Subject: Headspace samplers for the public laboratories, framework tender

We buy instruments for a national network of drinking-water and forensic laboratories. They need an automatic headspace sampler with a trap, to feed the gas chromatographs they already have. We expect to call off 300 a year for four years. Compliant offers are ranked by price, and nothing above 24,000 euros each will be considered.

A run is 40 of our 22 mL vials: 23 mm across, 75 mm high, 78.5 mm with their 20 mm crimp caps. Staff fill the whole set at the preparation bench and carry it over. Some methods heat a vial for 60 minutes while the chromatograph takes a sample every 6, so 12 must be hot at once. Vials are heated to 200 °C at most, held within 1 K, and the sampler is ready within an hour of switching on. Nothing the sample touches on its way may be colder than the vial. Piercing a cap takes up to 30 N. Vials are pressurised to 60 psi from a supply of up to 90 psi. The trap must go from 40 to 280 °C within 10 s.

The place is 500 mm wide on a bench 750 mm deep, lines at the back included, under a shelf 800 mm above the bench. Two people must be able to carry it: 40 kg at most. We have 230 V and can give it 1,000 W, through a C14 inlet. Gas comes in 1/8 inch tube. The sample leaves in a heated 0.32 mm capillary, to an inlet 0.8 m away. Serial and ready signals use DE-9 sockets.

IEC 61010-1 applies. Opening the cover over the hot parts must stop all motion and heating. Our own technicians change needle and seals with hand tools, in 15 minutes, without moving the instrument.

## Design

**What a run asks for**

A vial that heats for 60 minutes while one is sampled every 6 needs ten steps between loading and sampling. Two more bring it back to the loading place, which makes the twelve. The forces are small: a filled vial weighs about 0.4 N, a septum takes 30 N. Room, heat and price are the harder limits.

**Forty vials in a ring, with the oven above**

A 5 by 8 tray would be compact, but needs two crossed carriages besides the lift. A ring brings every vial over one lift with one motor. On a radius of 174 mm the pitch is 27.3 mm, so the 24 mm pockets keep 3.3 mm between them. The magazine is 386 mm across.

The oven's can measures 182 mm. Beside the magazine it makes 568 mm, and the place has 500. Behind it, each vial would have to be carried sideways as well, by a gripper on a second axis. So the oven stands over the magazine's rear, where one straight lift reaches it, on an 8 mm aluminium deck. The bulkhead, the tower's two side sheets and one pillar outside the ring carry the deck.

The magazine lies on a hub with a conical pilot 5 mm high, under a hand-screwed cap. The vials pass 10 mm under the deck, so it lifts off the hub and comes forward fully loaded. The deck's post screws are countersunk underneath to keep that way free.

**Up through the floor, and staying there**

An 8 mm rod passes through the pocket's floor and raises the vial 119.5 mm, to 1 mm above the oven's floor. A forked blade then swings in round the rod, through a 12 mm slot, and the rod goes down. The blade's face lies 0.5 mm below the floor. As the oven turns, the vial climbs off it on a ramp of 11 degrees.

**A turning block without wires**

A heater in the turning block would need slip rings. Instead the aluminium block, 140 mm across with twelve 23.5 mm bores, turns inside a fixed aluminium pot that carries the band heater. The gap at wall and floor is 1 mm. Through air of 0.035 W/mK that passes (0.032 + 0.010 m²) × 35 = 1.5 W/K. The block holds 2.0 kg × 900 = 1,800 J/K. With the pot at 230 °C, it climbs from 20 to 199 °C in 1,800/1.5 × ln(210/31) = 2,300 s, or 38 minutes, plus a few while the pot warms.

A fixed probe stands in a well on the block's axis and reads the temperature that matters; another in the wall limits the pot. Three ceramic spacers carry the pot, with radial slots so that it can grow.

**The needle is its own valve**

Lifting the vial onto a fixed needle would take it partly out of the heat. Here the needle moves, and head and gas joints stand still. Rotary valves at 210 °C would be costly, so the 1.5 mm needle does their work. It has two side holes 28 mm apart and slides through two O-rings below and one above. At rest the lower hole is shut between the lower rings. At 5 mm it opens below them for flushing, and at 21 mm it is in the vial while the upper hole is in the gas chamber. At 28 mm the upper hole is shut between the rings, and at 34 mm it airs the vial, whose pressure has already been let down through a valve.

The stem's longest free length under load, from the upper guide ring to the needle's head, is 61 mm. With pinned ends it buckles at π² × 193,000 × 0.249/61² = 127 N, above the 100 N that the drive gives.

**Keeping the sample hot, and releasing it fast**

The head sits in a heated aluminium block that also holds its side arm in a slot, up to the nut. Heating sleeves cover the short tubes and their nuts, and a second heated block stands at the trap's mouth. The quartz trap tube and its coil heater hold about 2 J/K together, so 100 W needs 240 × 2/100 = 4.8 s, losses apart. Only the tube's mouth is held rigidly; its outlet floats in a grommet, so that the quartz isn't strained.

**What each axis needs and gets**

*Magazine.* The vials' inertia is 1.5 kg × 0.174² = 0.045 kg m²; I double it for the mouldings. Reaching 30 degrees/s in 0.2 s takes 0.24 N m. The motor gives 0.42 × 0.55/1.7 A × 10 = 1.4 N m through a 16 to 160 belt, about 1.3 after losses. One vial is exactly 50 full steps. At the rim this is about 7 N, where IEC 61010-1 allows 150 N, so the open magazine needs no guard against its motion.

*Lift.* Slider, arm, rod and vial weigh under 5 N. The 2 mm screw gives about 90 N at 30% efficiency, and holds without power.

*Oven.* Twelve vials sliding on the floor take 12 × 0.4 × 0.4 × 0.054 = 0.1 N m. Gears of 17 and 102 teeth give 2 N m, and 100 full steps a place.

*Needle.* The geared motor gives 0.26 × 0.9/1.3 × 5.18/0.008 = 117 N before losses, and about 100 N after them, for 30 N of piercing and the seals' friction.

*Shutter.* The blade swings unloaded, so a 28 mm stepper carries it directly.

Magazine and oven share one bearing housing design with two 6001 bearings. A 50 N push on the magazine's rim loads each bearing with 50 × 193/28 = 345 N, which is light against a static rating of 2,360 N.

**Shapes for 300 a year**

The price limit rules out moulds for the large covers. Hood, panels and chassis are punched or laser-cut sheet, folded or rolled, mostly 1 to 3 mm thick. Shafts, hubs, the oven block and the sampling head are turned, the other blocks milled. Nine pieces are moulded. For the magazine, with forty pockets and their lead-ins, a mould clearly replaces the most machining. It is glass-filled PBT, because vials come back hot; the moulded fronts are flame-retardant ABS. Motors, rail, belt, valves, pressure controllers, heaters and supply are bought.

**Wires and gas lines**

Motors and heaters are all fixed, so only the hood's earth lead crosses a moving joint. The boards stand behind the bulkhead, away from the oven, and looms and gas tubes pass through separate grommets. A hood switch acts through gates, not the processor, on motor drivers and heater relay. The band heater's own relay is solid state and can fail closed, so it needs a contactor in series, which isn't in the model yet.

**Building it and opening it again**

Bulkhead, magazine drive and lift go on the base, then the lower cover. The deck slides in with pot and shutter fitted; block, lid, bridge, needle and trap follow from above. Tower, fronts, electronics and covers close it. The hood and the loaded magazine come last.

Swung open, the hood sweeps about 260 mm of bench to the left, and the place leaves 53 mm at most. So its hinges have loose pins: with both drawn up, the hood comes off forwards, and its earth lead unplugs. It frees the hood switch within the first 10 mm.

For a needle change, the stub on the roof and the cap nut come off. Rack and needle are separate pieces. Joined, they would reach about 775 mm on the way out, with no room for a hand under the shelf. Drawn one after the other, they stay below 680 mm. All the needle's seals sit in one carrier, which unscrews, rises 69.5 mm and comes forward through the open front. No gas joint is broken.

**Check against the brief**

- Price: not costed, which has to be done before the offer. Folded sheet, shared spindle parts and the needle's valve function serve it. Nine moulds for 1,200 sets are probably the largest one-off cost.
- 40 vials, carried over as a set; 12 hot, 60 minutes at 6-minute intervals: met.
- 200 °C, ready in an hour: to be tested; the estimate is about 45 minutes. 1 K: not shown. A cold vial's glass alone takes 17 g × 0.8 × 180 K = 2.4 kJ, or 1.4 K of the block. Heating the pot ahead of each loading has to be worked out, then tested.
- No cold spot: head, short tubes, trap mouth and line are heated, to be tested. The trap itself is cool while it collects, as it must be.
- 30 N piercing: met, with about 100 N available.
- 60 and 90 psi: to be tested. The controllers give up to 60 psi from a supply of up to 100 psi, and the valves are rated 7 bar (100 psi).
- Trap in 10 s: 4.8 s calculated, to be tested.
- Width: met, 447 mm over hinges and screw heads, as the hood comes off forwards where it has no room to swing. Depth: met, 677 mm with the heated line's bend. Height: met, 591 mm.
- Mass: met, about 35 kg by the model, 2 kg over the design figure of 33 kg; to be weighed.
- Power: met, 500 W for the oven and about 420 W for the 24 V supply: 920 W, and under 1,000 W even if the supply were only 75% efficient. With a 1 m heated line it would carry 14.2 A, and each further 0.1 m takes 0.25 A. The 1.4 m line makes it 15.2 A, too much for a 350 W supply with its 14.6 A, so it is one of 450 W and 18.8 A.
- Inlet, gas, signals: met. The heated line leaves at the tower's back. Of 1 m, only about 0.5 m would be left from the cabinet's right side, for an inlet 0.8 m away. So the line is 1.4 m long, which leaves about 0.9 m.
- IEC 61010-1, with the hot parts marked, and the stop on opening: provided for, to be tested; not yet for the returned vials and the band heater's relay.
- Needle and seals in 15 minutes: to be tested, from a cool head; missed from a hot one, as the time to cool comes on top.

Some hot parts stay within reach. Head and trap blocks stay hot after the hood opens, as does the oven's can, with 10 mm of mineral fibre round a pot at 230 °C. IEC 61010-1 accepts parts that must be hot to work if they are marked, and the brief wants a hood that opens over them. So the can, the trap block and the bracket right above the head's block bear the hot-surface symbol. Returned vials stand hot in the open magazine, where they needn't be hot, so that rule doesn't cover them. The same symbol is on the front above them, and the screen has to tell staff to wait until the last returned vial has cooled. A guard over them must still be worked out.

Weak spots still open: PBT at 200 °C has little in hand and needs a trial; if it fails, magazine and skirt must be of PPS. The head's O-rings are FKM, good for about 200 °C, but sit at 210 °C, so FFKM must replace them. The lift's screw turns at 1,500 rpm at full speed, where the motor's torque must be measured. In the flushing position the needle's tip stands 2 mm below the top of a cap, so flushing needs an empty place or a vial that is already pierced.

**To be done next**

1. Measure how long the wait for cool vials delays the next run.
2. Ask the buyer whether the 15 minutes may start with a cool head. If not, it needs a fan, which has to be worked out and isn't in the model that follows.

design.py (build123d, millimetres) builds the pieces and their assembly, and ends with product, the parts list, where each made piece names the folder of its shop programs. Its other words: bodies: what moves as one, the first standing still; joins: how the copies of a body hold; joints: a tree, each at 0 in the pose drawn; after: joints that move first; lifts_off: kept on by its weight, or free to be pulled out; stops: copies that meet at the end of a range; couples: gears, screws, belts and cables; followers: pushed along until they touch; cables: drawn only; order: each copy with the way it comes from, and how far; show: about six seconds of the product at work; yearly: how many are made in a year; spec: the ratings, loads, sizes and flows of such a product; drives: what moves each axis; tools: tool points with their payload; unit: two parts of one bought reducer or screw. Part 1 of 6:

FILE: design.py
"""Headspace sampler with a 40-vial magazine, a 12-vial oven, a sliding needle and a trap."""
import math
from functools import cache

from build123d import *


UP, DOWN, LEFT, RIGHT, FRONT, BACK = (0, 0, 1), (0, 0, -1), (-1, 0, 0), (1, 0, 0), (0, -1, 0), (0, 1, 0)
CUT = Mode.SUBTRACT
ON_BASE = (Align.CENTER, Align.CENTER, Align.MIN)
PITCH = {2.5: 0.45, 3: 0.5, 4: 0.7, 5: 0.8, 6: 1, 8: 1.25, 12: 1}  # M12 is fine
CLEAR = {2.5: 2.9, 3: 3.4, 4: 4.5, 5: 5.5, 6: 6.6}
TAPPING_PILOT = 2.3  # for 2.9 tapping screws in ABS
LOCK_T = 0.5  # a serrated washer, pressed flat
DOWEL, DOWEL_SEAT, CLOSE_HOLE = 3, 2.98, 4.2  # a dowel is pressed into one piece and slips into the other; an M4 screw that locates
DOWEL_HOLES = (3.02, 3.1)  # of a pair, the first sets the place; the second only clocks, and has room for the scatter of their distance


def polar(r, angle, centre=(0, 0)):
    return centre[0] + r * math.cos(math.radians(angle)), centre[1] + r * math.sin(math.radians(angle))


def seat(x, y, z, way=UP, across=None):
    """A place whose z axis points along way: for a screw, towards its head."""
    return Location(Plane((x, y, z), x_dir=across or (RIGHT if abs(way[0]) < 0.5 else BACK), z_dir=way))


def ring(r, count, start=0, centre=(0, 0)):
    return [polar(r, start + 360 * k / count, centre) for k in range(count)]


def grid(dx, dy, centre=(0, 0)):
    return [(centre[0] + i * dx / 2, centre[1] + j * dy / 2) for i in (-1, 1) for j in (-1, 1)]


def level(points, z, way=UP):
    return [seat(x, y, z, way) for x, y in points]


# ---------------------------------------------------------------- cabinet
# Chassis and covers are drawn about the product's datum: the magazine's axis, on the bench.
X_LEFT, X_RIGHT = -190, 248
Y_FRONT, Y_SEAM, Y_BACK = 122, 142, 402
Z_HEM, Z_LOWER, Z_UPPER, Z_TOP, Z_HOOD = 10.5, 236.5, 239, 457, 542
T_COVER, T_FRONT, T_FRAME, T_PLATE, T_DECK = 1, 1.5, 2, 3, 8
FLANGE = 20
EDGE_BREAK = 0.25  # brushed onto the cut edges of the outer sheets before they are coated
Z_BASE = 15  # top of the base plate
Y_BULKHEAD = 214  # its front face
Y_REAR_FACE = Y_BULKHEAD + T_FRAME
X_IN_LEFT, X_IN_RIGHT = X_LEFT + T_COVER, X_RIGHT - T_COVER
X_TOWER, Y_HOOD, Y_TOWER = 23, 106, 218
X_CHEEK = X_TOWER - T_COVER
Z_ROOF = Z_HOOD - T_COVER
X_FASCIA = 87
CHEEK_FEET, DRIVER_HOLE = [[(x, y) for y in (front, 186)] for x, front in ((X_IN_LEFT + 11, 146), (X_CHEEK - 11, 150))], 9  # left and right; a hole lies over each screw
SIDE_SCREW_Y, SIDE_SCREW_Z = (153, 391), (29, 212, 430)
VENT, VENT_SMALL, VENT_SIDE_SMALL = 4, 2.5, 2
VENT_PITCH, VENT_ROW, VENT_OFFSET = 14, 28, 7
SIDE_VENT_Y, SIDE_VENT_Z, SIDE_VENT_COUNT = 237, 430, (10, 13)
FEET = [(-165, 255), (-165, 365), (205, 185), (205, 365)]
LOOM_HOLES = {"tower": (-30, 415), "gas": (-120, 420), "base": (-45, 80)}  # x, z in the bulkhead
DISPLAY_HOLE, TRAP_LOOM_HOLE = (42, 340), (-75, 430)
LOOM_HOLE, SMALL_LOOM_HOLE = 40, 20

# ---------------------------------------------------------------- hood and stub
HOOD_PLAN = [(X_IN_LEFT, Y_HOOD), (X_IN_LEFT, -7), (-98, -30), (-98, -65), (-39, -71), (X_TOWER, -41), (X_TOWER, Y_HOOD)]
NOSE_R = 170
HOOD_RADII = [1.5, 1.5, 1.5, NOSE_R - T_FRONT, 12]
HOOD_VENT_Z, HOOD_VENT_ROWS = 518, 4
NOSE_VENTS, NOSE_VENT_START, FACET_VENTS, FACET_VENT_START = 7, -94, 4, 9.5  # degrees round the nose; mm along the facet
HINGE_AXIS, HINGE_Z, HINGE_HOLES = (X_IN_LEFT - 3, Y_HOOD + 0.25), (300, 480), (13, 12)
HOOD_SWEEP, HOOD_OPEN = 210, 178  # all that stands under the hood keeps inside this radius
FINGER_Z, FINGER_R, FINGER_DEPTH = 391, 11, 12
CATCH_Z = FINGER_Z - 36  # clear of the finger
Y_BAFFLE, Z_BAFFLE, BAFFLE_X, BAFFLE_WINDOW = -12.5, 420, -148, (82, 52)  # the wall between the nose's vents and the warm inside
EXHAUST_X, EXHAUST_Z, EXHAUST = -55, [490 + 10 * k for k in range(5)], (100, 5)  # slots in the back of the tower
SWITCH, SWITCH_HOLES, SWITCH_Y = (27.8, 15.9, 10.3), [(-11.1, 5.15), (11.1, -5.15)], -47  # V3 microswitch
SWITCH_PIVOT, SWITCH_REACH, SWITCH_SWING = (-11.5, 8.8), 14.5, [-2, 5]  # its lever, as the shut hood presses it, with 0.9 of overtravel left
STUB, STUB_D, STUB_TOP, STUB_FLAT, STUB_EARS = (-46.5, 126), 32, 591, 15, 44
STUB_FLANGE = 2  # on the roof: the stub lifts off, and rack and needle draw out upward

# ---------------------------------------------------------------- lower cover and column
COLUMN_R, COLUMN_Y, WEB_X, FOOT_D = 57.5, 55, 53, 72
Z_SHELF = 143  # its underside
WING_PLAN = [(X_LEFT, Y_SEAM), (X_LEFT, 74.5), (-WEB_X - 1, 37)]
LOWER_PLAN = [(WEB_X, COLUMN_Y + 0.3), (WEB_X, Y_FRONT), (X_RIGHT, Y_FRONT), (X_RIGHT, Y_SEAM)]
LOWER_BLEND = 6  # from the column's web into the front
RECESS, RECESS_R, RECESS_ARC, RECESS_X = (-3.5, 2), 198, (37.9, 158.5), 152.5
WALL = 2.5  # of the mouldings
Z_COLUMN, Z_COLUMN_TOP, COLUMN_DRAFT, COLUMN_EDGE = Z_BASE - T_PLATE - WALL, Z_SHELF - 0.3, 0.6, 4
# Both walls of the column end in a lip that laps behind the seam; the lip's edge leans, and the mould's halves shut on that slope.
COLUMN_LIP_X, COLUMN_LIP, COLUMN_LAP, COLUMN_LEAN = WEB_X - T_FRONT - 0.3, 1.8, 9, 4  # outer face, thickness, length at the top, degrees

# ---------------------------------------------------------------- screen
FRONT_DEPTH, FRONT_H, FRONT_Z = Y_SEAM - Y_FRONT, Z_TOP - Z_UPPER, (Z_TOP + Z_UPPER) / 2
DOOR_W, FASCIA_W = X_RIGHT - X_FASCIA - 0.3, X_FASCIA - X_CHEEK - 0.6
DOOR_AT = seat(X_RIGHT - DOOR_W / 2, Y_SEAM, FRONT_Z, FRONT)
FASCIA_AT = seat(X_FASCIA - 0.3 - FASCIA_W / 2, Y_SEAM, FRONT_Z, FRONT)
DOOR_BOSSES, FASCIA_BOSSES = grid(130, 190), [(6, -95), (6, 95)]
BEZEL_W, BEZEL_H, BEZEL_DEPTH, TILT = 142, 170, 19, 15
WINDOW, WINDOW_DEPTH, WINDOW_CHAMFER = (80, 114), 5, 4
BEZEL_AT = Pos(DOOR_AT.position.X, 92, 384) * Rot(90 - TILT, 0, 0) * Pos(0, 0, -BEZEL_DEPTH)
DISPLAY, DISPLAY_EARS = (108, 136, 7), grid(120, 100)
BEZEL_BOSSES, BEZEL_SEAT = grid(120, 68, (0, -34)), 2
WEDGE_W, WEDGE_Z, WEDGE_H = 133, 302, 118
WEDGE_AT = seat(DOOR_AT.position.X, Y_FRONT, WEDGE_Z, FRONT)
WEDGE_CORNERS, WEDGE_EDGES = (3.5, 2), (2, WALL / 2)  # radii outside and inside; the edges of its face lie in the bezel
WEDGE_BOSSES = grid(84, 40, (0, 50))
DISPLAY_LEAD_Z = 345

# ---------------------------------------------------------------- magazine
VIALS, VIAL_RING, LIFT_ANGLE = 40, 174, 120
VIAL_D, VIAL_H, CAP_D = 23, 78.5, 20.6  # 22 mL headspace vial, 23 x 75, with a 20 mm crimp cap
MAGAZINE_D, MAGAZINE_TOP_D, SKIRT_D, SKIRT_FOOT_D, HUB_CAP_D, HUB_CAP_H = 386, 380, 385, 378, 54, 16
Z_MAGAZINE, Z_SKIRT, Z_SKIRT_FOOT, Z_POCKET = 198, 160, 147.5, 150.5
MAGAZINE_WALL, POCKET_D, ROD_HOLE = 3, 24, 14
MAGAZINE_ROOT_R, POCKET_PLAY, POCKET_DRAFT = 1.3, 0.1, 0.55  # where its walls meet; behind the pocket's mouth; degrees
FENCE_WALL, POCKET_WALL, POCKET_WALL_END = 2.6, 2.8, VIAL_RING + 9  # at their roots
POCKET_LEAD_IN, Z_POCKET_WALLS = 0.7, Z_POCKET + 2.5  # each pocket has walls down to its floor
Z_HUB = Z_POCKET - MAGAZINE_WALL  # the face on which the magazine lies
SKIRT_BOSSES, Z_SKIRT_BOSS = ring(VIAL_RING - 25, 8, LIFT_ANGLE + 22.5), 183
DRIVE_PIN, DRIVE_PIN_D, DRIVE_PIN_SEAT = (0, -17), 4, 3.98
MAGAZINE_BORES, MAGAZINE_LEAD_INS = (20.02, 4.05), (0.8, 0.5)  # reamed in one jig for pilot and pin
PILOT_D, PILOT_LAND, PILOT_TIP, PILOT_H, DRIVE_PIN_H = 19.96, 1.6, 14.5, 5, 2.5  # the hub's cone finds a magazine that is 3.5 off
HUB_BOLT_Z = 9  # under its head, in the cap

# ---------------------------------------------------------------- spindles: magazine and oven share housing, bearings and discs
BEARING, BEARING_SEAT = (12, 28, 8), 12.01  # 6001, on a shaft ground to m5
BEARING_Z = (-12, -40)  # below the housing's flange face
HOUSING_SCREWS, HOUSING_SPIGOT, HOUSING_FLANGE = ring(22, 3, 30), 32, 6
SEAT_D, HUB_BORE, SHAFT_FLAT, SHOULDER_Z = 9.97, 10, 4.5, 7
DISC_D, SENSOR_REACH, SENSOR_GAP = 68, 13, 6.5  # a sensor's screw stands SENSOR_REACH outside its disc
DISC_SPIGOT, CODE_SPIGOT, SPIGOT_H = (7, 2.8), (5.5, 2.2), 0.8  # diameter and flat: they clock the index discs
DISC_WASHER, CODE_WASHER = (10, 4.3, 0, 1), (7, 3.2, 0, 0.5)
DISC_STACK = 1 + DISC_WASHER[3] + LOCK_T
NEMA17, NEMA11 = (42.3, 40, 31, 3, 24), (28, 32, 23, 2.5, 20)  # side, length, hole pitch, thread, shaft length
MOTOR_PILOT, MOTOR_BORE = 22, 5.02
POST_D, POST_L = 12, 100

# ---------------------------------------------------------------- magazine drive
Z_DRIVE = Z_BASE + POST_L
DRIVE_POSTS = [(-30, -30), (30, -30), (-36, 150), (36, 150)]
SHELF_POSTS = [(-41, 66), (41, 66), (-41, 125), (41, 125)]
PULLEY_TEETH, BELT_PITCH, BELT_TEETH, BELT_CENTRES = (16, 160), 2, 225, 128.75
PULLEY_H, PULLEY_HUB = 15, 6
Z_PULLEY = Z_DRIVE + SHOULDER_Z
MAGAZINE_SENSOR = polar(DISC_D / 2 + SENSOR_REACH, 90)
SPINDLE_END, SPINDLE_TOP = -46, Z_HUB + PILOT_H - Z_DRIVE

# ---------------------------------------------------------------- lift
LIFT = polar(VIAL_RING, LIFT_ANGLE)
LIFT_STROKE, LIFT_LEAD, ROD_D, ARM_W = 130, 2, 8, 14
LEAD_SCREW, LEAD_SCREW_L = (-132, 190), 165
X_RAIL, RAIL_L, RAIL_Z, RAIL_HOLES = LEAD_SCREW[0] - 27, 167, 99, [25 * k for k in range(-3, 4)]
Z_ARM, T_ARM, Z_ROD_TOP = 11.5, 4, 140
Z_SLIDER, SLIDER = Z_ARM + T_ARM, (-14, 13, -14, 17, 32.5)  # x0, x1, y0, y1 about the screw, and height
SLIDER_STEP, BUFFER = 10, (6, 8)
Z_BLOCK, BLOCK_HOLES = 33.5, (20, 15)
NUT_HOLES, FLAG_HOLES, FLAG_Z = [(-8, 0), (8, 0)], (-8, 6), 18
Z_LIFT_MOTOR = Z_SLIDER + SLIDER[4] + LIFT_STROKE + BUFFER[1] + T_PLATE
X_LIFT_SENSOR = LEAD_SCREW[0] + 42
LIFT_STAY_Z, LIFT_STAY_W, ARM_DOWELS = (30, 172), 24, [(9, -8.5), (-10, 4.5)]  # the frame's flange on the bulkhead, which also carries the oven deck
Z_VIAL_SENSOR, VIAL_SENSOR_HOLES, VIAL_WINDOW = Z_POCKET + VIAL_H - 3.5, [(-10.5, 0), (10.5, 0)], (14, 12)  # it sees the cap of the vial over the lift

# ---------------------------------------------------------------- oven
OVEN_VIALS, OVEN_RING, OVEN_BORE, BLOCK_D, BLOCK_H = 12, 54, 23.5, 140, 73
OVEN = (LIFT[0], LIFT[1] - OVEN_RING)
# Floor, sleeve and lid are one closed pot of aluminium, 1 mm from the block; it carries the heater, a probe and the cut-out.
# A second probe stands up from the floor, in a well on the turning block's axis: the oven is regulated on this one, and the sleeve's probe only limits the drive.
SLEEVE_D, SLEEVE_BORE, FLOOR_D, T_POT = 154, BLOCK_D + 2, 172, 4
SPACER, CAN_D, BRIDGE_D, OVEN_POST_L = (12, 4.5, 18), 182, 186, 122
Z_DECK = Z_UPPER + T_DECK
Z_FLOOR = Z_DECK + SPACER[2] + T_POT
Z_BLOCK_FOOT = Z_FLOOR + 1
Z_BRIDGE = Z_DECK + OVEN_POST_L  # its underside
Z_BRIDGE_TOP = Z_BRIDGE + T_DECK
LID_GAP = 15
Z_LID = Z_BRIDGE - LID_GAP  # its top
SLEEVE_R, SLEEVE_H = (SLEEVE_D + SLEEVE_BORE) / 4, Z_LID - T_POT - Z_FLOOR
OVEN_POSTS = [polar(100, a, OVEN) for a in (55, 205, 305)]
# The pot lies on three ceramic spacers, and grows freely about its axis: each foot's screw clamps a collar, which stands in a radial slot of the floor and is a little higher than it.
POT_FOOT_R, POT_FOOT_ANGLES, POT_COLLAR, POT_SLOT = 83, (20, 140, 260), (7, 4.2, 4.5), (7.3, 1)  # the slot's width, and its room to grow
POT_FEET = [polar(POT_FOOT_R, a, OVEN) for a in POT_FOOT_ANGLES]
Z_COLLAR_TOP = Z_FLOOR - T_POT + POT_COLLAR[2]
SLEEVE_SCREWS = [polar(SLEEVE_R, 135 + 54 * k, OVEN) for k in range(6)]
BAND_D, BAND_H, BAND_Z, BAND_ANGLE = SLEEVE_D + 6, 64, 7, 160  # clamp and terminals stand at that angle
BAND_CAP = (8.5, 8, 42, 58)  # potted over the heater's lead ends, 4 clear of the can: reach, half width, from, to
POT_EARTH_Z, POT_EARTH_FLAT, POT_EARTH_LEAD = SLEEVE_H - 5, (0.5, 9.5), (OVEN[0] - 80.5, OVEN[1] - 26)  # a screw in the sleeve; the flat's depth and height; where its lead rises
BLOCK_PROBE_L, BLOCK_WELL, BLOCK_LEAD_ANGLE = 50, (5, 52, 8), 71  # the well's diameter, depth and mouth; the lead leaves under the floor's mat
CUT_OUT_ANGLE, CUT_OUT_TAB, OVEN_PROBE_L = 135, (14, 8), 30  # the tabs' reach and height; the probe's depth in the sleeve
CUT_OUT, OVEN_PROBE = polar(52, CUT_OUT_ANGLE, OVEN), polar(SLEEVE_R, 108, OVEN)
HEATER_LEADS = [polar(SLEEVE_D / 2 + 6, BAND_ANGLE + a, OVEN) for a in (-2.5, 0, 2.5)]  # neutral, live, earth
CUT_OUT_LEADS = [polar(CUT_OUT_TAB[0] + 11, CUT_OUT_ANGLE + a, CUT_OUT) for a in (-90, 90)]
OVEN_BUSHES, BUSH_HOLE = [CUT_OUT_LEADS[0], HEATER_LEADS[0], OVEN_PROBE, POT_EARTH_LEAD], 8  # the cut-out's tabs lie under the bridge; only leads come through it
CAN_TABS, CAN_TAB, CAN_NOTCH = (190, 270, 350), (6, 5), (68, 128, 24)  # angles; width and length; two angles and the height, for the shutter
CAN_FEET, CAN_FOOT, CAN_FOOT_HOLE = (42, 222), (12, 16, 14), (0, 9.5)  # angles; width, foot, height. They hold the can down and earth it
SLEEVE_NOTCH, RAMP_D, RAMP_DEPTH = (-38, 30, 1.5), 35, 1  # x0, x1 and height, for the shutter; a vial climbs off the blade at 11 degrees
PILLAR, PORT_D, PORT_BORE = (-178, 130), 28, 25
OVEN_HUB_SCREWS = ring(15, 3, 90)
MODULE, OVEN_TEETH, GEAR_FACE, BACKLASH = 0.8, (17, 102), 8, 0.06
OVEN_MOTOR = (OVEN[0] - MODULE * sum(OVEN_TEETH) / 2, OVEN[1])
GEAR_POSTS, GEAR_POST_L = grid(78, 70, (OVEN[0] - 24, OVEN[1])), 60
Z_GEAR_PLATE = Z_BRIDGE_TOP + GEAR_POST_L
Z_GEAR = Z_GEAR_PLATE + SHOULDER_Z
OVEN_SENSOR = polar(DISC_D / 2 + SENSOR_REACH, 90, OVEN)
OVEN_SHAFT_END, OVEN_SHAFT_TOP, OVEN_HUB_SET, OVEN_HUB_PIN, CROSS_PIN = -62, 24, 41, 37, 3
SHUTTER_ARM, SHUTTER_ANGLE, SHUTTER_SWING, SHUTTER_TAIL = 76, -30, 20, -110
SHUTTER = polar(SHUTTER_ARM, SHUTTER_ANGLE + 180, LIFT)
Z_BLADE, SHUTTER_POST_L = Z_FLOOR - T_FRONT - RAMP_DEPTH / 2, 40
SHUTTER_POSTS = [(SHUTTER[0] + x, SHUTTER[1] + 18.5) for x in (-10, 13)]
SHUTTER_SENSOR = polar(24 + SENSOR_REACH, SHUTTER_TAIL, SHUTTER)
Z_SHUTTER_MOTOR = Z_DECK + SHUTTER_POST_L + T_FRAME

# ---------------------------------------------------------------- needle unit and trap
NEEDLE_ANGLE, NEEDLE_STROKE, NEEDLE_D, NEEDLE_BORE = 30, 50, 1.5, 0.8
NEEDLE = polar(OVEN_RING, NEEDLE_ANGLE, OVEN)
Z_TIP, TIP_L, TUBE_L, SIDE_HOLES = Z_FLOOR + VIAL_H + 3, 5, 37.5, (4.5, 32.5)
Z_HEAD, HEAD_D, HEAD_L = Z_TIP + 0.5, 18, 67
PORT_Z, PORT_ANGLE, PORT_SEAT, VENT_Z, ARM_L, INLET_Z = 18, 45, 9.5, 50, 27, 14  # from the head's foot; along the side arm
FERRULE_D, FERRULE_L = 3.2, 1.3  # a 60 degree seat for a 1/16 inch ferrule
# All seals sit in one carrier, which screws into the head from above: with the needle drawn, it lifts out under the open hood, and no gas joint is broken.
SEAL_BORES, SEAL_BORE_ENDS, SEAL_LEAD_IN = (8, 9, 9.8), (18, 56), 20  # two reamed bores, stepped so that no ring passes a port's edge, and the mouth; their upper ends; degrees
CARRIER_THREAD, CARRIER_HEX, CARRIER_TAPPED = 12, (13, 3.5), 8
STATIC_CORD, STATIC_RINGS, STATIC_GROOVE, STATIC_Z = 1.5, (5.5, 6.5), (1.15, 2), (16, 53.5)  # the groove's depth under the bore, and its width: 22% of squeeze, 75% full
GLAND_THREAD, GLAND_L, GLAND_HEX = (5, 0.5), 5, (7, 1.5)
GUIDE_L, SEAL_POCKET, SEAL_SPACER_L = 1.5, (3.1, 1.5), 2.25  # each ring's pocket leaves it room to swell when hot
# A vial is let down at the sampling stop, through the vent valve to the rear union; the last stop airs it, with the tip still above 15 mL of sample.
NEEDLE_STOPS = {"rest": 0, "backflush": 5, "sampling": 21, "hold": 28, "vent": 34}
Z_RACK, RACK_D, RACK_L, RACK_TEETH = 484, 7.96, 98, (9, 34)  # first and last gap, in pitches
PINION_TEETH, Z_PINION, RACK_PITCH_LINE = 20, 513, 4 - MODULE
X_PINION = NEEDLE[0] + RACK_PITCH_LINE + MODULE * PINION_TEETH / 2
Y_BRACKET, BRACKET_X = 137, (-59, 4)
GUIDE_BLOCK, GEARBOX_SCREWS = (-19, 35, 19, 21), [polar(14, a) for a in (-90, 0, 90)]  # x0, x1, half height, depth, about the pinion
CODE_DISC_D, GEARBOX_SINK = 34, 5
HOUSING_DOWELS, HEATER_DOWEL_Z, HEATER_DOWEL_HOLES = [(-14, -13), (26, 13)], 36, (DOWEL_HOLES[0], 3.2)  # the second hole lets the hot block grow
Z_HEATER_BLOCK, HEATER_BLOCK, HEATER_FRONT = Z_HEAD + 7, (-15, 23, 10.5, 60), -13.5  # x0, x1, back and height; front
HEATER_NOSE, HEATER_BLEND, ARM_SLOT = (29.5, 7), 8, 6.2  # the block reaches so far along the side arm, and so far under it; the arm lies in a slot
HEATER_X, HEATER_SCREW_X, HEATER_SCREW_Z = 13.5, (-12, 19.5), 54
CARTRIDGE_D, PROBE_YZ, HEATER_SET_Z = 6, (-12, 30), (27, 46)  # the probe lies beside the side arm; the set screws of head and cartridge
HEAD_SEAT, HEAD_SET_SINK = (3.3, 1), 1.3  # a drilled seat in the head, and how far its set screw stands in it: it holds when the hot block has grown away
HEATER_BORES = [(0, HEAD_D), (HEATER_X, CARTRIDGE_D)]
TRAP, TRAP_SPAN, Y_TRAP_WEB = (-100, 4, 470), 100, 22
TRAP_L, TRAP_D, TRAP_BORE, TRAP_HEATER_D, TRAP_HEATER_L = 90, 4, 2.8, 5, 60  # thin quartz and a light heater, 2 J/K together: 40 to 280 C in 5 s
# Only the tube's mouth is held rigidly. Its outlet floats in a grommet, in a support that finds its own place and is tightened last.
TRAP_SUPPORT, SUPPORT_SCREWS, SUPPORT_HOLES, SUPPORT_WINDOW = (-10, 27, -12, 15), [(19, -5), (19, 8)], (12, 7.5), 21  # from the tube's axis; holes for grommet and screws; in the bracket
DUCT_HALF, DUCT_FLANGE, DUCT_SCREW, TRAP_LEAD_Z, CERAMIC_T = 30, 13, 6.5, -21, 2.8
Y_GUARD = Y_BAFFLE + 1.5 + T_COVER  # inside its front
# The heated block at the trap's mouth has two tees, with a restrictor between them: sample, dry purge and trap meet at the first, isolation gas and column at the second.
TRAP_BLOCK, TRAP_WAY_X, COLUMN_TEE_Y, RESTRICTOR = (24, -9, 30, 11), 10.5, 19, (3, 3, 16)  # length, y0, y1, half height; diameter, from, to
# Capillaries meter all three ways out of the sample path. Helium at 25 psi: 6 mL/min at the column's tee, 15 at the needle's vent, 50 at the trap's.
RESTRICTOR_BORE, NEEDLE_VENT_WAY, TRAP_VENT_WAY = 0.05, (0.05, 10), (0.075, 15)  # bore and length
TRAP_BLOCK_HOLES, TRAP_CARTRIDGE = [(11, -7), (11, 7)], (18.5, 25)  # y, z; x, length
TRAP_FAN, CABINET_FAN = (60, 50), (80, 71.5)  # side, hole pitch

# ---------------------------------------------------------------- gas and electrics
MANIFOLD_AT = seat(-100, Y_REAR_FACE, 345, BACK, LEFT)
MANIFOLD, VALVE_X, VALVE_Y, GALLERY_Z = (116, -15, 20, 20), [22 * k for k in range(-2, 3)], -4, 9
MANIFOLD_HOLES = [(-33, 13), (33, 13)]
GALLERIES = {1: 60, -1: 38}  # supply from one end, vent from the other: depth
CONTROLLERS_AT = [seat(x, Y_REAR_FACE, 285, BACK, LEFT) for x in (-135, -60)]
ISOLATION_AT, ISOLATION_HOLES = seat(-104, Y_REAR_FACE, 195, BACK, LEFT), [(-14.5, 0), (14.5, 0)]
BOARD_W, BOARD_T, BOARD_POST = 160, 1.6, 10
BOARDS = {"Controller board": (100, 385), "Motor board": (80, 280), "Heater board": (100, 180)}  # height, z
X_BOARDS, POWER_SOCKET_H = 142, 12
AXES, ZONES = ("magazine", "oven", "shutter", "needle", "lift"), ("trap", "line", "head", "block", "link")
SOCKETS = {  # the middle of each plug on its board
    "Controller board": {"power": (-68, -22), "serial": (-71, 2), "ready": (-71, 22), "motors": (-22, -39), "heaters": (26, -39), "hood": (56, -40), "display": (71, -20),
                         **{f"pressure {k}": (71, 18 * k + 2) for k in range(2)}, **{f"barrier {k}": (11.2 * k - 60, 42) for k in range(7)},
                         "trap sensor": (21, 42), **{f"{zone} sensor": (9 * k + 33, 42) for k, zone in enumerate(ZONES[1:])}, "sleeve sensor": (71, 33), "oven sensor": (-71, 34)},
    "Motor board": {"power": (-68, 14), "control": (-22, 31), **{axis: (25 * k - 42, -31) for k, axis in enumerate(AXES)}},
    "Heater board": {"power": (-68, 22), "control": (26, 41), **{zone: (18 * k - 68, -16) for k, zone in enumerate(ZONES)}, **{f"valve {k}": (11 * k + 4, -42) for k in range(6)},
                     **{name: (71, 14 * k - 16) for k, name in enumerate(("trap fan", "cabinet fan", "relay"))}},
}
SUPPLY_AT, RELAY_AT = Pos(80, 315, Z_BASE) * Rot(0, 0, 180), Pos(-100, 290, Z_BASE)
Y_REAR_PANEL = Y_BACK - T_FRAME
FAN_XZ, INLET_XZ, UNION_XZ, PORT_XZ = (142, 300), (-110, 70), [(-150, 250), (-120, 250), (-90, 250)], [(20, 410), (20, 380)]
LINE_D, LINE_END_D, CLIP_RISE, CLIP_TAB = 18, 22, 14, 19
DE9_SHELL, DE9_CUT_OUT, DE9_HOLES, JACK_THREAD = (19.3, 10.7), (20.5, 11.4), [(-12.5, 0), (12.5, 0)], (2.84, 0.635)  # DE-9, with 4-40 UNC jack posts
LINE_EXIT = (X_IN_LEFT + T_FRAME + CLIP_RISE, 510)
LINE_CLIPS_AT = [Pos(-40, Y_BACK, 330), seat(X_IN_LEFT + T_FRAME, 135, LINE_EXIT[1], FRONT, DOWN)]
LINE_ENDS_AT = [p * Pos(0, CLIP_RISE, 0) for p in LINE_CLIPS_AT]


def board_at(name):
    return seat(X_BOARDS, Y_REAR_FACE + BOARD_POST, BOARDS[name][1], BACK, LEFT)


def board_holes(name):
    return grid(BOARD_W - 12, BOARDS[name][0] - 12)


def on(place, points, z=0, way=UP):
    """Seats at points of a part that stands at place."""
    return [place * s for s in level(points, z, way)]


NEEDLE_MOTOR_AT = seat(X_PINION, Y_BRACKET + T_PLATE, Z_PINION, FRONT)
GUIDE_BLOCK_AT = seat(X_PINION, Y_BRACKET, Z_PINION, FRONT)
PINION_AT = NEEDLE_MOTOR_AT * Pos(0, 0, 4)
PINION_L = 26
HEAD_AT = Pos(*NEEDLE, Z_HEAD)
SIDE_ARM_AT = HEAD_AT * Pos(0, 0, PORT_Z) * Rot(PORT_ANGLE, 0, 0) * Pos(0, 0, PORT_SEAT)
SLIDER_AT = Pos(*LEAD_SCREW, Z_SLIDER)
HINGES_AT = [Pos(*HINGE_AXIS, z) for z in HINGE_Z]
SWITCH_AT = Pos(HOOD_PLAN[2][0] + T_FRONT + SWITCH_REACH, SWITCH_Y, Z_DECK) * Rot(0, 0, 90)
TRAP_FAN_AT = seat(TRAP[0], Y_TRAP_WEB + T_FRAME, TRAP[2], BACK, LEFT)
CABINET_FAN_AT = seat(FAN_XZ[0], Y_REAR_PANEL, FAN_XZ[1], FRONT)
PORTS_AT = [seat(x, Y_BACK, z, BACK, LEFT) for x, z in PORT_XZ]
JACKS_AT = [s for p in PORTS_AT for s in on(p, DE9_HOLES, 1)]
TRAP_BLOCK_AT = Pos(TRAP[0] + TRAP_SPAN / 2 + CERAMIC_T, *TRAP[1:])
VIAL_SENSOR_AT = seat(LIFT[0], Y_BULKHEAD, Z_VIAL_SENSOR, FRONT)
HEATER_BLOCK_AT = Pos(*NEEDLE, Z_HEATER_BLOCK)
HEATER_SETS = [seat(HEAD_SET_SINK - HEAD_D / 2, 0, HEATER_SET_Z[0], LEFT), seat(HEATER_X, -CARTRIDGE_D / 2, HEATER_SET_Z[1], FRONT)]  # where the set screws bear
TRAP_ENDS = [seat(TRAP[0] + side * TRAP_SPAN / 2, *TRAP[1:], (side, 0, 0), UP) for side in (-1, 1)]
POT_EARTH = seat(POT_EARTH_FLAT[0] - SLEEVE_D / 2, 0, POT_EARTH_Z, LEFT)
POT_EARTH_AT = Pos(*OVEN, Z_FLOOR) * POT_EARTH
CAN_FEET_AT = [Pos(*polar(CAN_D / 2, a, OVEN), Z_DECK) * Rot(0, 0, a - 90) for a in CAN_FEET]
CAN_SEATS = [seat(*(p * Pos(*CAN_FOOT_HOLE, T_COVER)).position, UP, BACK) for p in CAN_FEET_AT]
HEATER_DOWELS_AT = [seat(NEEDLE[0] + x, Y_BRACKET, Z_HEATER_BLOCK + HEATER_DOWEL_Z, FRONT) for x in HEATER_SCREW_X]
BRACKET_DOWELS_AT = on(GUIDE_BLOCK_AT, HOUSING_DOWELS) + HEATER_DOWELS_AT
SENSORS_AT = [  # magazine, oven, shutter, needle, lift down, lift up
    seat(*MAGAZINE_SENSOR, Z_DRIVE - SHUTTER_POST_L, DOWN, FRONT),
    Pos(*OVEN_SENSOR, Z_GEAR_PLATE + T_PLATE + 15) * Rot(0, 0, -90),
    Pos(*SHUTTER_SENSOR, Z_DECK + 15) * Rot(0, 0, SHUTTER_TAIL + 180),
    GUIDE_BLOCK_AT * Pos(CODE_DISC_D / 2 + SENSOR_REACH, 0, GUIDE_BLOCK[3]) * Rot(0, 0, 180),
    *[seat(X_LIFT_SENSOR, Y_BULKHEAD, Z_SLIDER + FLAG_Z + z, FRONT, LEFT) for z in (0, LIFT_STROKE)],
]
SENSOR_SEATS = [s * Pos(0, 0, 3) for s in SENSORS_AT]
COVER_BRACKET, COVER_BRACKET_HOLE = (20, 18, 22), (0, 11)  # width, foot, height
COVER_BRACKETS_AT = [Pos(200, Y_FRONT + T_FRONT, Z_BASE), seat(X_LEFT + T_FRONT, 100, Z_BASE, UP, FRONT)]
BRIDGE_EARTH_AT = seat(-72, 174, Z_BRIDGE_TOP, UP, LEFT)
HOT_LABEL = (18, 0.2)  # the circle round its triangle, and its thickness
HOT_LABELS_AT = [seat(-8, Y_BRACKET, 462, FRONT), TRAP_BLOCK_AT * seat(TRAP_BLOCK[0] / 2, TRAP_BLOCK[1], 0, FRONT), FASCIA_AT * Pos(0, -80, FRONT_DEPTH)]  # over the head's block, on the trap's, over the magazine
BONDS = [  # earth studs: sheet, its thickness, and the place on its inner face. The first takes the inlet's earth wire
    ("Base plate", T_PLATE, seat(-70, 360, Z_BASE)),
    ("Base plate", T_PLATE, seat(-168, 325, Z_BASE)),
    ("Left panel", T_COVER, seat(X_IN_LEFT, 290, 110, RIGHT)),
    ("Side panel", T_COVER, seat(-168, 345, Z_TOP - T_COVER, DOWN)),
    ("Rear panel", T_FRAME, seat(-145, Y_REAR_PANEL, 130, FRONT)),
    ("Tower cover", T_COVER, seat(-140, Y_TOWER - T_COVER, 478, FRONT, LEFT)),
    ("Left cheek", T_FRAME, seat(X_IN_LEFT + T_FRAME, 160, 466, RIGHT, FRONT)),
    ("Hood", T_FRONT, seat(X_IN_LEFT + T_FRONT, 66, 428, RIGHT)),
]

M3, M4, M5, TAPPER = "ISO7380 M3x6", "ISO7380 M4x6", "ISO7380 M5x12", "TAPPING 2.9x9.5"
M3_MID, M3_LONG, M4_MID, M4_LONG = "ISO7380 M3x8", "ISO4762 M3x30", "ISO7380 M4x8", "ISO7380 M4x30"
Z_UNDER = Z_BASE - T_PLATE
SIDE_SEATS = [seat(X_RIGHT, y, z, RIGHT) for y in SIDE_SCREW_Y for z in SIDE_SCREW_Z]
LEFT_SEATS = [seat(X_LEFT, y, z, LEFT) for y in (Y_BULKHEAD + 11, SIDE_SCREW_Y[1]) for z in SIDE_SCREW_Z]
SCREWS = {
    "Foot screw": ("ISO7380 M5x10", level(FEET, Z_UNDER - 3.4, DOWN)),
    "Bulkhead screw": (M4_MID, level([(x, Y_BULKHEAD + 12) for x in (-160, -30, 100, 220)], Z_BASE + T_FRAME)),
    "Rear panel screw": (M4_MID, level([(x, Y_BACK - 12) for x in (-135, 30, 195)], Z_UNDER, DOWN)),
    "Pillar foot screw": (M5, level([PILLAR], Z_UNDER, DOWN)),
    "Pillar top screw": ("ISO7380 M5x16", level([PILLAR], Z_DECK)),
    "Drive post screw": (M5, level(DRIVE_POSTS, Z_UNDER, DOWN)),
    "Drive plate screw": (M5, level(DRIVE_POSTS, Z_DRIVE + T_PLATE)),
    "Magazine housing screw": ("ISO4762 M3x10", level(HOUSING_SCREWS, Z_DRIVE - HOUSING_FLANGE, DOWN)),
    "Magazine motor screw": (M3, level(grid(NEMA17[2], NEMA17[2], (0, BELT_CENTRES)), Z_DRIVE + T_PLATE)),
    "Magazine disc screw": (M4_MID, level([(0, 0)], Z_DRIVE + SPINDLE_END - DISC_STACK, DOWN)),
    "Shelf screw": (M3, level(SHELF_POSTS, Z_SHELF + T_FRONT)),
    "Column screw": (M4_MID, level([(-35, 44), (35, 44)], Z_COLUMN, DOWN)),
    "Cover bracket screw": (M4_MID, [s for p in COVER_BRACKETS_AT for s in on(p, [COVER_BRACKET_HOLE], -T_PLATE, DOWN)]),
    "Column foot screw": ("ISO7380 M5x16", level([(0, 0)], 4, DOWN)),
    "Skirt screw": (TAPPER, level(SKIRT_BOSSES, Z_SKIRT_BOSS - WALL, DOWN)),
    "Lift frame screw": (M4_MID, level([(X_RAIL - 17, LEAD_SCREW[1] + y) for y in (-12, 12)], Z_BASE + T_PLATE)),
    "Lift stay screw": (M4, [seat(X_RAIL - LIFT_STAY_W + 8, Y_REAR_FACE, z, BACK) for z in (LIFT_STAY_Z[0] + 10, LIFT_STAY_Z[1] - 8)]),
    "Rail screw": ("ISO4762 M3x8", [seat(X_RAIL + 3.5, LEAD_SCREW[1], RAIL_Z + z, RIGHT) for z in RAIL_HOLES]),
    "Slider screw": (M3_LONG, [seat(LEAD_SCREW[0] + SLIDER[1], y, z, RIGHT) for y, z in grid(*BLOCK_HOLES, (LEAD_SCREW[1], Z_BLOCK))]),
    "Lead nut screw": ("ISO4762 M3x10", on(SLIDER_AT, NUT_HOLES, SLIDER[4] + 3.5)),
    "Arm screw": ("ISO4762 M3x10", on(SLIDER_AT, NUT_HOLES, -T_ARM, DOWN)),
    "Rod screw": ("ISO7380 M4x10", level([LIFT], Z_ARM, DOWN)),
    "Flag screw": (M3, [SLIDER_AT * seat(x, SLIDER[3] + 1, FLAG_Z, BACK) for x in FLAG_HOLES]),
    "Lift motor screw": (M3, level(grid(NEMA17[2], NEMA17[2], LEAD_SCREW), Z_LIFT_MOTOR - T_PLATE, DOWN)),
    "Deck screw": ("ISO7380 M4x10", [seat(x, Y_REAR_FACE, Z_UPPER + T_DECK / 2, BACK) for x in (-120, -70, -20)]),
    "Oven post screw": ("ISO10642 M5x16", level(OVEN_POSTS, Z_UPPER, DOWN)),
    "Oven foot screw": (M4_LONG, level(POT_FEET, Z_COLLAR_TOP + DISC_WASHER[3])),
    "Oven floor screw": ("ISO7380 M3x10", level(SLEEVE_SCREWS, Z_FLOOR - T_POT - LOCK_T, DOWN)),
    "Oven lid screw": ("ISO7380 M3x10", level(SLEEVE_SCREWS, Z_LID + LOCK_T)),
    "Pot earth screw": (M4_MID, [POT_EARTH_AT * Pos(0, 0, 2 + 2 * LOCK_T)]),
    "Can screw": (M4_MID, [s * Pos(0, 0, z) for s, z in zip(CAN_SEATS, (1 + LOCK_T, LOCK_T))]),
    "Cut-out screw": (M3, level([polar(12, CUT_OUT_ANGLE + a, CUT_OUT) for a in (0, 180)], Z_LID + 1)),
    "Bridge screw": ("ISO7380 M5x16", level(OVEN_POSTS, Z_BRIDGE_TOP)),
    "Block screw": ("ISO7380 M4x10", on(Pos(*OVEN), OVEN_HUB_SCREWS, Z_BLOCK_FOOT + BLOCK_H + 3 + LOCK_T)),
    "Gear plate screw": ("ISO7380 M4x10", level(GEAR_POSTS, Z_GEAR_PLATE + T_PLATE)),
    "Oven housing screw": ("ISO4762 M3x10", on(Pos(*OVEN), HOUSING_SCREWS, Z_GEAR_PLATE - HOUSING_FLANGE, DOWN)),
    "Oven motor screw": (M3, level(grid(NEMA17[2], NEMA17[2], OVEN_MOTOR), Z_GEAR_PLATE + T_PLATE)),
    "Oven disc screw": (M4_MID, level([OVEN], Z_GEAR_PLATE + OVEN_SHAFT_TOP + DISC_STACK)),
    "Shutter motor screw": ("ISO7380 M2.5x4", level(grid(NEMA11[2], NEMA11[2], SHUTTER), Z_SHUTTER_MOTOR - T_FRAME, DOWN)),
    "Shutter plate screw": (M3, level(SHUTTER_POSTS, Z_SHUTTER_MOTOR)),
    "Needle bracket screw": ("ISO7380 M4x10", level([(x, Y_BRACKET + 19) for x in (-50, -8)], Z_BRIDGE_TOP + T_PLATE)),
    "Heater block screw": (M3_LONG, [seat(NEEDLE[0] + x, NEEDLE[1] + HEATER_FRONT, Z_HEATER_BLOCK + HEATER_SCREW_Z, FRONT) for x in HEATER_SCREW_X]),
    "Gearbox screw": ("ISO4762 M3x25", on(GUIDE_BLOCK_AT, GEARBOX_SCREWS, GUIDE_BLOCK[3] - GEARBOX_SINK)),
    "Code disc screw": (M3, on(PINION_AT, [(0, 0)], PINION_L + 1 + CODE_WASHER[3])),
    "Rack stop screw": (M4, level([NEEDLE], Z_RACK + RACK_L + 1)),
    "Trap bracket screw": (M4_MID, level([(TRAP[0] + x, Y_TRAP_WEB + 13) for x in (-36, 36)], Z_BRIDGE_TOP + T_FRAME)),
    "Trap fan screw": (M4_LONG, on(TRAP_FAN_AT, grid(TRAP_FAN[1], TRAP_FAN[1]), 25)),
    "Trap block screw": (M3_LONG, [TRAP_BLOCK_AT * seat(TRAP_BLOCK[0], y, z, RIGHT) for y, z in TRAP_BLOCK_HOLES]),
    "Trap support screw": (M3_MID, on(TRAP_ENDS[0], SUPPORT_SCREWS, T_FRAME + 1)),
    "Trap guard screw": (M3, [seat(TRAP[0], Y_TRAP_WEB - T_COVER, TRAP[2] + side * (DUCT_HALF + DUCT_SCREW), FRONT) for side in (-1, 1)]),
    "Vial sensor screw": (M3_MID, on(VIAL_SENSOR_AT, VIAL_SENSOR_HOLES, 3)),
    "Isolation valve screw": (M3_MID, on(ISOLATION_AT, ISOLATION_HOLES, 3)),
    "Stub screw": (M3, level([(STUB[0] + x, STUB[1]) for x in (-STUB_EARS / 2, STUB_EARS / 2)], Z_ROOF + STUB_FLANGE)),
    "Magazine sensor screw": (M3, SENSOR_SEATS[:1]),
    "Oven sensor screw": (M3, SENSOR_SEATS[1:2]),
    "Shutter sensor screw": (M3, SENSOR_SEATS[2:3]),
    "Needle sensor screw": (M3_MID, SENSOR_SEATS[3:4]),
    "Lift sensor screw": (M3_MID, SENSOR_SEATS[4:]),
    "Cheek foot screw": (M4_MID, level(CHEEK_FEET[0] + CHEEK_FEET[1], Z_DECK + T_FRAME)),
    "Cheek screw": (M4, [seat(x, Y_REAR_FACE, z, BACK) for x in (X_IN_LEFT + 12, X_CHEEK - 12) for z in (262, 440)]),
    "Roof screw": (M4, level([(X_IN_LEFT + 11, 124)], Z_ROOF)),
    "Hood switch screw": ("ISO7380 M3x16", on(SWITCH_AT, SWITCH_HOLES, SWITCH[2])),
    "Front frame screw": (M4_MID, level([(x, Y_SEAM + 12) for x in (175, 225)], Z_BASE + T_FRAME)),
    "Front frame side screw": (M4, [seat(X_CHEEK + T_FRAME, 178, z, RIGHT) for z in (270, 430)]),
    "Front screw": (TAPPER, on(DOOR_AT, DOOR_BOSSES, -T_FRAME, DOWN) + on(FASCIA_AT, FASCIA_BOSSES, -T_FRAME, DOWN)),
    "Wedge screw": (TAPPER, on(WEDGE_AT, WEDGE_BOSSES, -WALL, DOWN)),
    "Bezel screw": (TAPPER, on(BEZEL_AT, BEZEL_BOSSES, BEZEL_SEAT - WALL, DOWN)),
    "Display screw": ("TAPPING 2.9x8", on(BEZEL_AT, DISPLAY_EARS, BEZEL_DEPTH - WINDOW_DEPTH - DISPLAY[2], DOWN)),
    "Manifold screw": ("ISO7380 M4x25", on(MANIFOLD_AT, MANIFOLD_HOLES, MANIFOLD[3])),
    "Pressure controller screw": (M4_MID, [s for p in CONTROLLERS_AT for s in on(p, [(0, -26), (0, 26)], 3)]),
    "Board screw": (M3, [s for n in BOARDS for s in on(board_at(n), board_holes(n), BOARD_T)]),
    "Supply screw": (M4, on(SUPPLY_AT, grid(150, 50), -T_PLATE, DOWN)),
    "Relay screw": (M4_MID, on(RELAY_AT, [(-23.8, 0), (23.8, 0)], 3)),
    "Earth screw": (M4_MID, on(BRIDGE_EARTH_AT, [(0, 0)], 1 + LOCK_T)),

    "Cabinet fan screw": ("ISO7380 M4x35", on(CABINET_FAN_AT, grid(CABINET_FAN[1], CABINET_FAN[1]), -T_FRAME, DOWN)),
    "Cover screw": ("ISO7045 M4x6", [s * Pos(0, 0, 0.8) for s in SIDE_SEATS + LEFT_SEATS]),
    "Top screw": (M4, level([(x, y) for x in (-170, -110) for y in (Y_BULKHEAD + 12, Y_BACK - 12)], Z_TOP)),
    "Tower cover screw": (M4_MID, level([(x, y) for x in (X_IN_LEFT + 11, -70) for y in (158, 198)], Z_HOOD)),
    "Hinge screw": (M3, [h * seat(1.5, HINGE_HOLES[0], z, LEFT) for h in HINGES_AT for z in (-HINGE_HOLES[1], HINGE_HOLES[1])]),
    "Hood screw": (M3, [h * seat(1.5, -HINGE_HOLES[0], z, LEFT) for h in HINGES_AT for z in (-HINGE_HOLES[1], HINGE_HOLES[1])]),
    "Magazine pulley set screw": ("ISO4026 M4x6", [seat(0, SHAFT_FLAT + 6, Z_PULLEY + PULLEY_HUB / 2, BACK)]),
    "Motor pulley set screw": ("ISO4026 M3x4", [seat(0, BELT_CENTRES + 6, Z_PULLEY + PULLEY_HUB / 2, BACK)]),
    "Magazine hub set screw": ("ISO4026 M4x6", [seat(0, SHAFT_FLAT + 6, Z_PULLEY + PULLEY_H + 4, BACK)]),
    "Oven hub set screw": ("ISO4026 M4x6", [seat(OVEN[0], OVEN[1] + SHAFT_FLAT + 6, Z_BLOCK_FOOT + BLOCK_H + OVEN_HUB_SET, BACK)]),
    "Gear set screw": ("ISO4026 M4x6", [seat(OVEN[0], OVEN[1] + SHAFT_FLAT + 6, Z_GEAR + GEAR_FACE + 4, BACK)]),
    "Oven pinion set screw": ("ISO4026 M3x4", [seat(OVEN_MOTOR[0], OVEN_MOTOR[1] + 6, Z_GEAR + GEAR_FACE + 4, BACK)]),
    "Needle pinion set screw": ("ISO4026 M3x4", [PINION_AT * seat(0, 7.5, 3.5, BACK)]),
    "Shutter set screw": ("ISO4026 M3x4", [Pos(*SHUTTER, Z_BLADE + 9) * Rot(0, 0, SHUTTER_ANGLE) * seat(0, 6, 0, BACK)]),
    "Heater block set screw": ("ISO4026 M3x6", [HEATER_BLOCK_AT * s * Pos(0, 0, 6) for s in HEATER_SETS]),
    "Trap block set screw": ("ISO4026 M3x6", [TRAP_BLOCK_AT * seat(TRAP_CARTRIDGE[0], TRAP_BLOCK[2] - 4, CARTRIDGE_D / 2 + 6)]),
}
LOCKED = ("Magazine disc screw", "Oven disc screw", "Block screw", "Earth screw")
M3_NUT = "ISO4032 M3"
NUTS = {  # standard, seats
    "Catch nut": (M3_NUT, [seat(X_CHEEK - T_FRAME - 2, 134, CATCH_Z + z, LEFT) for z in (-10, 10)]),
    "Line clip nut": (M3_NUT, [p * seat(-CLIP_TAB, 2, 0, BACK) for p in LINE_CLIPS_AT]),
    "Cabinet fan nut": ("ISO10511 M4", [s * seat(0, 0, -25 - T_FRAME, DOWN) for s in SCREWS["Cabinet fan screw"][1]]),
    "Earth nut": ("ISO4032 M4", [p * Pos(0, 0, LOCK_T + 1) for _, _, p in BONDS]),
}
STANDOFFS = {  # male-female hexagon standoffs: thread, length, places of their feet
    "Shelf standoff": (3, Z_SHELF - Z_DRIVE - T_PLATE, level(SHELF_POSTS, Z_DRIVE + T_PLATE)),
    "Tall standoff": (3, SHUTTER_POST_L, level([MAGAZINE_SENSOR], Z_DRIVE, DOWN) + level(SHUTTER_POSTS, Z_DECK)),
    "Sensor standoff": (3, 15, level([OVEN_SENSOR], Z_GEAR_PLATE + T_PLATE) + level([SHUTTER_SENSOR], Z_DECK)),
    "Gear plate standoff": (4, GEAR_POST_L, level(GEAR_POSTS, Z_BRIDGE_TOP)),
    "Board standoff": (3, BOARD_POST, [s for n in BOARDS for s in on(board_at(n), board_holes(n), -BOARD_POST)]),
}

# ---------------------------------------------------------------- nuts and flush studs that are pressed into the sheets
CLINCH_NUTS = {"M3 clinch nut": (3, 4.2, 6.3, 1.5), "M4 clinch nut": (4, 5.4, 7.9, 2), "M5 clinch nut": (5, 6.4, 8.7, 2)}  # thread, shank, body, height
STUDS = {"Short stud": (3, 8), "Earth stud": (4, 10)}


def clinched(name, *layers, pick=slice(None)):
    """The nuts for these screws or standoffs, behind the layers that they pass."""
    d, seats = (STANDOFFS[name][0], STANDOFFS[name][2]) if name in STANDOFFS else (SCREWS[name][0].split("M")[1][0], SCREWS[name][1])
    return [(f"M{d} clinch nut", s * seat(0, 0, -sum(layers), DOWN)) for s in seats[pick]]


def studded(name, *layers, pick=slice(None)):
    return [("Short stud", s * Pos(0, 0, -sum(layers))) for s in NUTS[name][1][pick]]


COVER_LAYERS = (0.8, T_COVER, T_FRAME)
PRESSED = {
    "Base plate": clinched("Foot screw", 3.4, T_PLATE) + clinched("Bulkhead screw", T_FRAME, T_PLATE) + clinched("Column screw", WALL, T_PLATE) + clinched("Column foot screw", Z_BASE - 4)
    + clinched("Lift frame screw", T_PLATE, T_PLATE) + clinched("Front frame screw", T_FRAME, T_PLATE) + clinched("Relay screw", 3, T_PLATE),
    "Bulkhead": clinched("Lift sensor screw", 3, T_FRAME) + clinched("Manifold screw", MANIFOLD[3], T_FRAME) + clinched("Pressure controller screw", 3, T_FRAME)
    + clinched("Vial sensor screw", 3, T_FRAME) + clinched("Isolation valve screw", 3, T_FRAME)
    + clinched("Board standoff", T_FRAME) + clinched("Top screw", T_COVER, T_FRAME, pick=slice(0, 4, 2)) + clinched("Cover screw", *COVER_LAYERS, pick=slice(6, 9)),
    "Rear panel": clinched("Rear panel screw", T_PLATE, T_FRAME) + clinched("Top screw", T_COVER, T_FRAME, pick=slice(1, 4, 2)) + clinched("Cover screw", *COVER_LAYERS, pick=slice(3, 6))
    + clinched("Cover screw", *COVER_LAYERS, pick=slice(9, 12)) + studded("Line clip nut", 2, T_FRAME, pick=slice(1)),
    "Front frame": clinched("Cover screw", *COVER_LAYERS, pick=slice(3)),
    "Left cheek": clinched("Cheek screw", T_FRAME, T_FRAME, pick=slice(2)) + clinched("Hinge screw", 1.5, T_FRAME) + clinched("Roof screw", T_FRAME, T_FRAME)
    + clinched("Tower cover screw", T_COVER, T_FRAME, T_FRAME, pick=slice(2)) + studded("Line clip nut", 2, T_FRAME, pick=slice(1, 2)),
    "Right cheek": clinched("Cheek screw", T_FRAME, T_FRAME, pick=slice(2, 4)) + clinched("Tower cover screw", T_COVER, T_FRAME, pick=slice(2, 4))
    + clinched("Front frame side screw", T_FRAME, T_FRAME) + clinched("Stub screw", STUB_FLANGE, T_FRAME) + studded("Catch nut", 2, T_FRAME),
    "Hood": clinched("Hood screw", 1.5, T_FRONT),
    "Trap bracket": clinched("Trap fan screw", 25, T_FRAME) + clinched("Trap block screw", TRAP_BLOCK[0], CERAMIC_T, T_FRAME) + clinched("Trap guard screw", T_COVER, T_FRAME)
    + clinched("Trap support screw", 1, T_FRAME, T_FRAME),
    **{f"Cover bracket-{k + 1}": clinched("Cover bracket screw", T_PLATE, T_FRAME, pick=slice(k, k + 1)) for k in range(2)},
}
for sheet, thickness, place in BONDS:
    PRESSED.setdefault(sheet, []).append(("Earth stud", place * Pos(0, 0, -thickness)))


# ================================================================ features
def block(x0, x1, y0, y1, z0, z1, mode=Mode.ADD):
    with Locations(((x0 + x1) / 2, (y0 + y1) / 2, (z0 + z1) / 2)):
        Box(abs(x1 - x0), abs(y1 - y0), abs(z1 - z0), mode=mode)


def disc(d, z0, z1, at=((0, 0),), mode=Mode.ADD):
    with Locations(*[(x, y, min(z0, z1)) for x, y in at]):
        Cylinder(d / 2, abs(z1 - z0), align=ON_BASE, mode=mode)


def taper(d0, d1, z0, z1, at=((0, 0),), mode=Mode.ADD):
    with Locations(*[(x, y, z0) for x, y in at]):
        Cone(d0 / 2, d1 / 2, z1 - z0, align=ON_BASE, mode=mode)


def bore(seats, d, depth, point=False):
    """Holes that go in at the seats, against their z axes; with point, they end as a drill leaves them."""
    with Locations(*[s * Pos(0, 0, -depth) for s in seats]):
        Cylinder(d / 2, depth + 0.01, align=ON_BASE, mode=CUT)
        if point:
            Cone(0, d / 2, 0.3 * d, align=(Align.CENTER, Align.CENTER, Align.MAX), mode=CUT)


def blind_thread(seats, d, depth):
    """Tapped to depth, drilled three pitches further."""
    bore(seats, d, depth)
    bore(seats, core(d), depth + 3 * PITCH[d], point=True)


def core(d):
    return round(d - PITCH[d] + 0.04, 1)


def size_of(standard):
    d, length = standard.split()[1].lstrip("M").split("x")
    return float(d), float(length)


def clearance_for(*names):
    for name in names:
        d, length = size_of(SCREWS[name][0])
        bore(SCREWS[name][1], CLEAR[3 if d == 2.9 else d], length + 1)


def tapped_for(*names):
    """Threads right through a plate, for these screws or standoffs."""
    for name in names:
        if name in STANDOFFS:
            bore(STANDOFFS[name][2], STANDOFFS[name][0], T_DECK)
        else:
            d, length = size_of(SCREWS[name][0])
            bore(SCREWS[name][1], d, length + 7)


def pressed_holes(sheet, t):
    for piece, place in PRESSED[sheet]:
        if piece in STUDS:
            bore([place * Pos(0, 0, t)], STUDS[piece][0], t + 0.01)
        else:
            bore([place], CLINCH_NUTS[piece][1], t + 0.01)


def countersunk_for(name):
    d = size_of(SCREWS[name][0])[0]
    clearance_for(name)
    with Locations(*SCREWS[name][1]):
        Cone(0, 1.12 * d, 1.12 * d, align=(Align.CENTER, Align.CENTER, Align.MAX), mode=CUT)


def half_section(outside, inside=()):
    """The sketch of a turned piece, from its outside and its bore, each as (diameter, z) rising."""
    inside = list(inside) or [(0, outside[0][1]), (0, outside[-1][1])]
    points = [(d / 2, z) for d, z in list(outside) + inside[::-1]]
    with BuildSketch(Plane.XZ) as sketch:
        Polygon(*[p for p, q in zip(points, points[1:] + points[:1]) if p != q], align=None)
    return sketch.sketch


def beside(points, gap):
    """The polyline that runs gap to the left of points."""
    ways = [(Vector(b) - Vector(a)).normalized() for a, b in zip(points, points[1:])]
    normals = [Vector(-w.Y, w.X) for w in ways]
    mitres = [(a + b) / (1 + a.dot(b)) for a, b in zip(normals[:1] + normals, normals + normals[-1:])]
    return [(x + gap * m.X, y + gap * m.Y) for (x, y), m in zip(points, mitres)]


def turns_left(a, b, c):
    return (b[0] - a[0]) * (c[1] - b[1]) > (b[1] - a[1]) * (c[0] - b[0])


def round_corner(sketch, point, r):
    fillet(sketch.vertices().sort_by_distance((*point, 0))[0], r)


def folded(points, t, plane=Plane.XY, radii=None):
    """The section of a folded sheet: points follow one face, the metal lies to their left; inner radii are t unless given."""
    other = beside(points, t)
    with BuildSketch(plane) as sketch:
        Polygon(*points, *other[::-1], align=None)
        for k, r in enumerate(radii or [t] * (len(points) - 2), 1):
            left = turns_left(*points[k - 1:k + 2])
            round_corner(sketch, points[k], r + t * left)
            round_corner(sketch, other[k], r + t * (not left))
    return sketch.sketch


def fold_z(points, t, z0, z1, radii=None):
    extrude(folded(points, t, Plane.XY.offset(z0), radii), z1 - z0, dir=UP)


def fold_x(points, t, x0, x1):
    """points are (y, z)."""
    extrude(folded(points, t, Plane.YZ.offset(x0)), x1 - x0, dir=RIGHT)


def fold_y(points, t, y0, y1):
    """points are (x, z)."""
    extrude(folded(points, t, Plane.XZ.offset(-y0)), y1 - y0, dir=BACK)


def break_edges(sheet, t):
    """Breaks the outline and the windows of a sheet on both sides; holes for screws, nuts and studs are only deburred."""
    cuts = {f for f in sheet.faces() if 2 * f.area < t * sum(e.length for e in f.edges())}
    rims = {e for f in cuts for e in f.edges()}
    skins = [f for f in sheet.faces() if f not in cuts]
    wires = [f.outer_wire() for f in skins] + [w for f in skins for w in f.inner_wires() if len(w.edges()) > 2]
    chamfer([e for w in wires for e in w.edges() if e in rims], EDGE_BREAK)


def rolled(d, t, start, end):
    """The section of a strip rolled to the outside diameter d, between two angles."""
    with BuildSketch() as sketch:
        with BuildLine():
            outer = ThreePointArc(*[polar(d / 2, a) for a in (start, (start + end) / 2, end)])
            inner = ThreePointArc(*[polar(d / 2 - t, a) for a in (start, (start + end) / 2, end)])
            Line(outer @ 0, inner @ 0)
            Line(outer @ 1, inner @ 1)
        make_face()
    return sketch.sketch
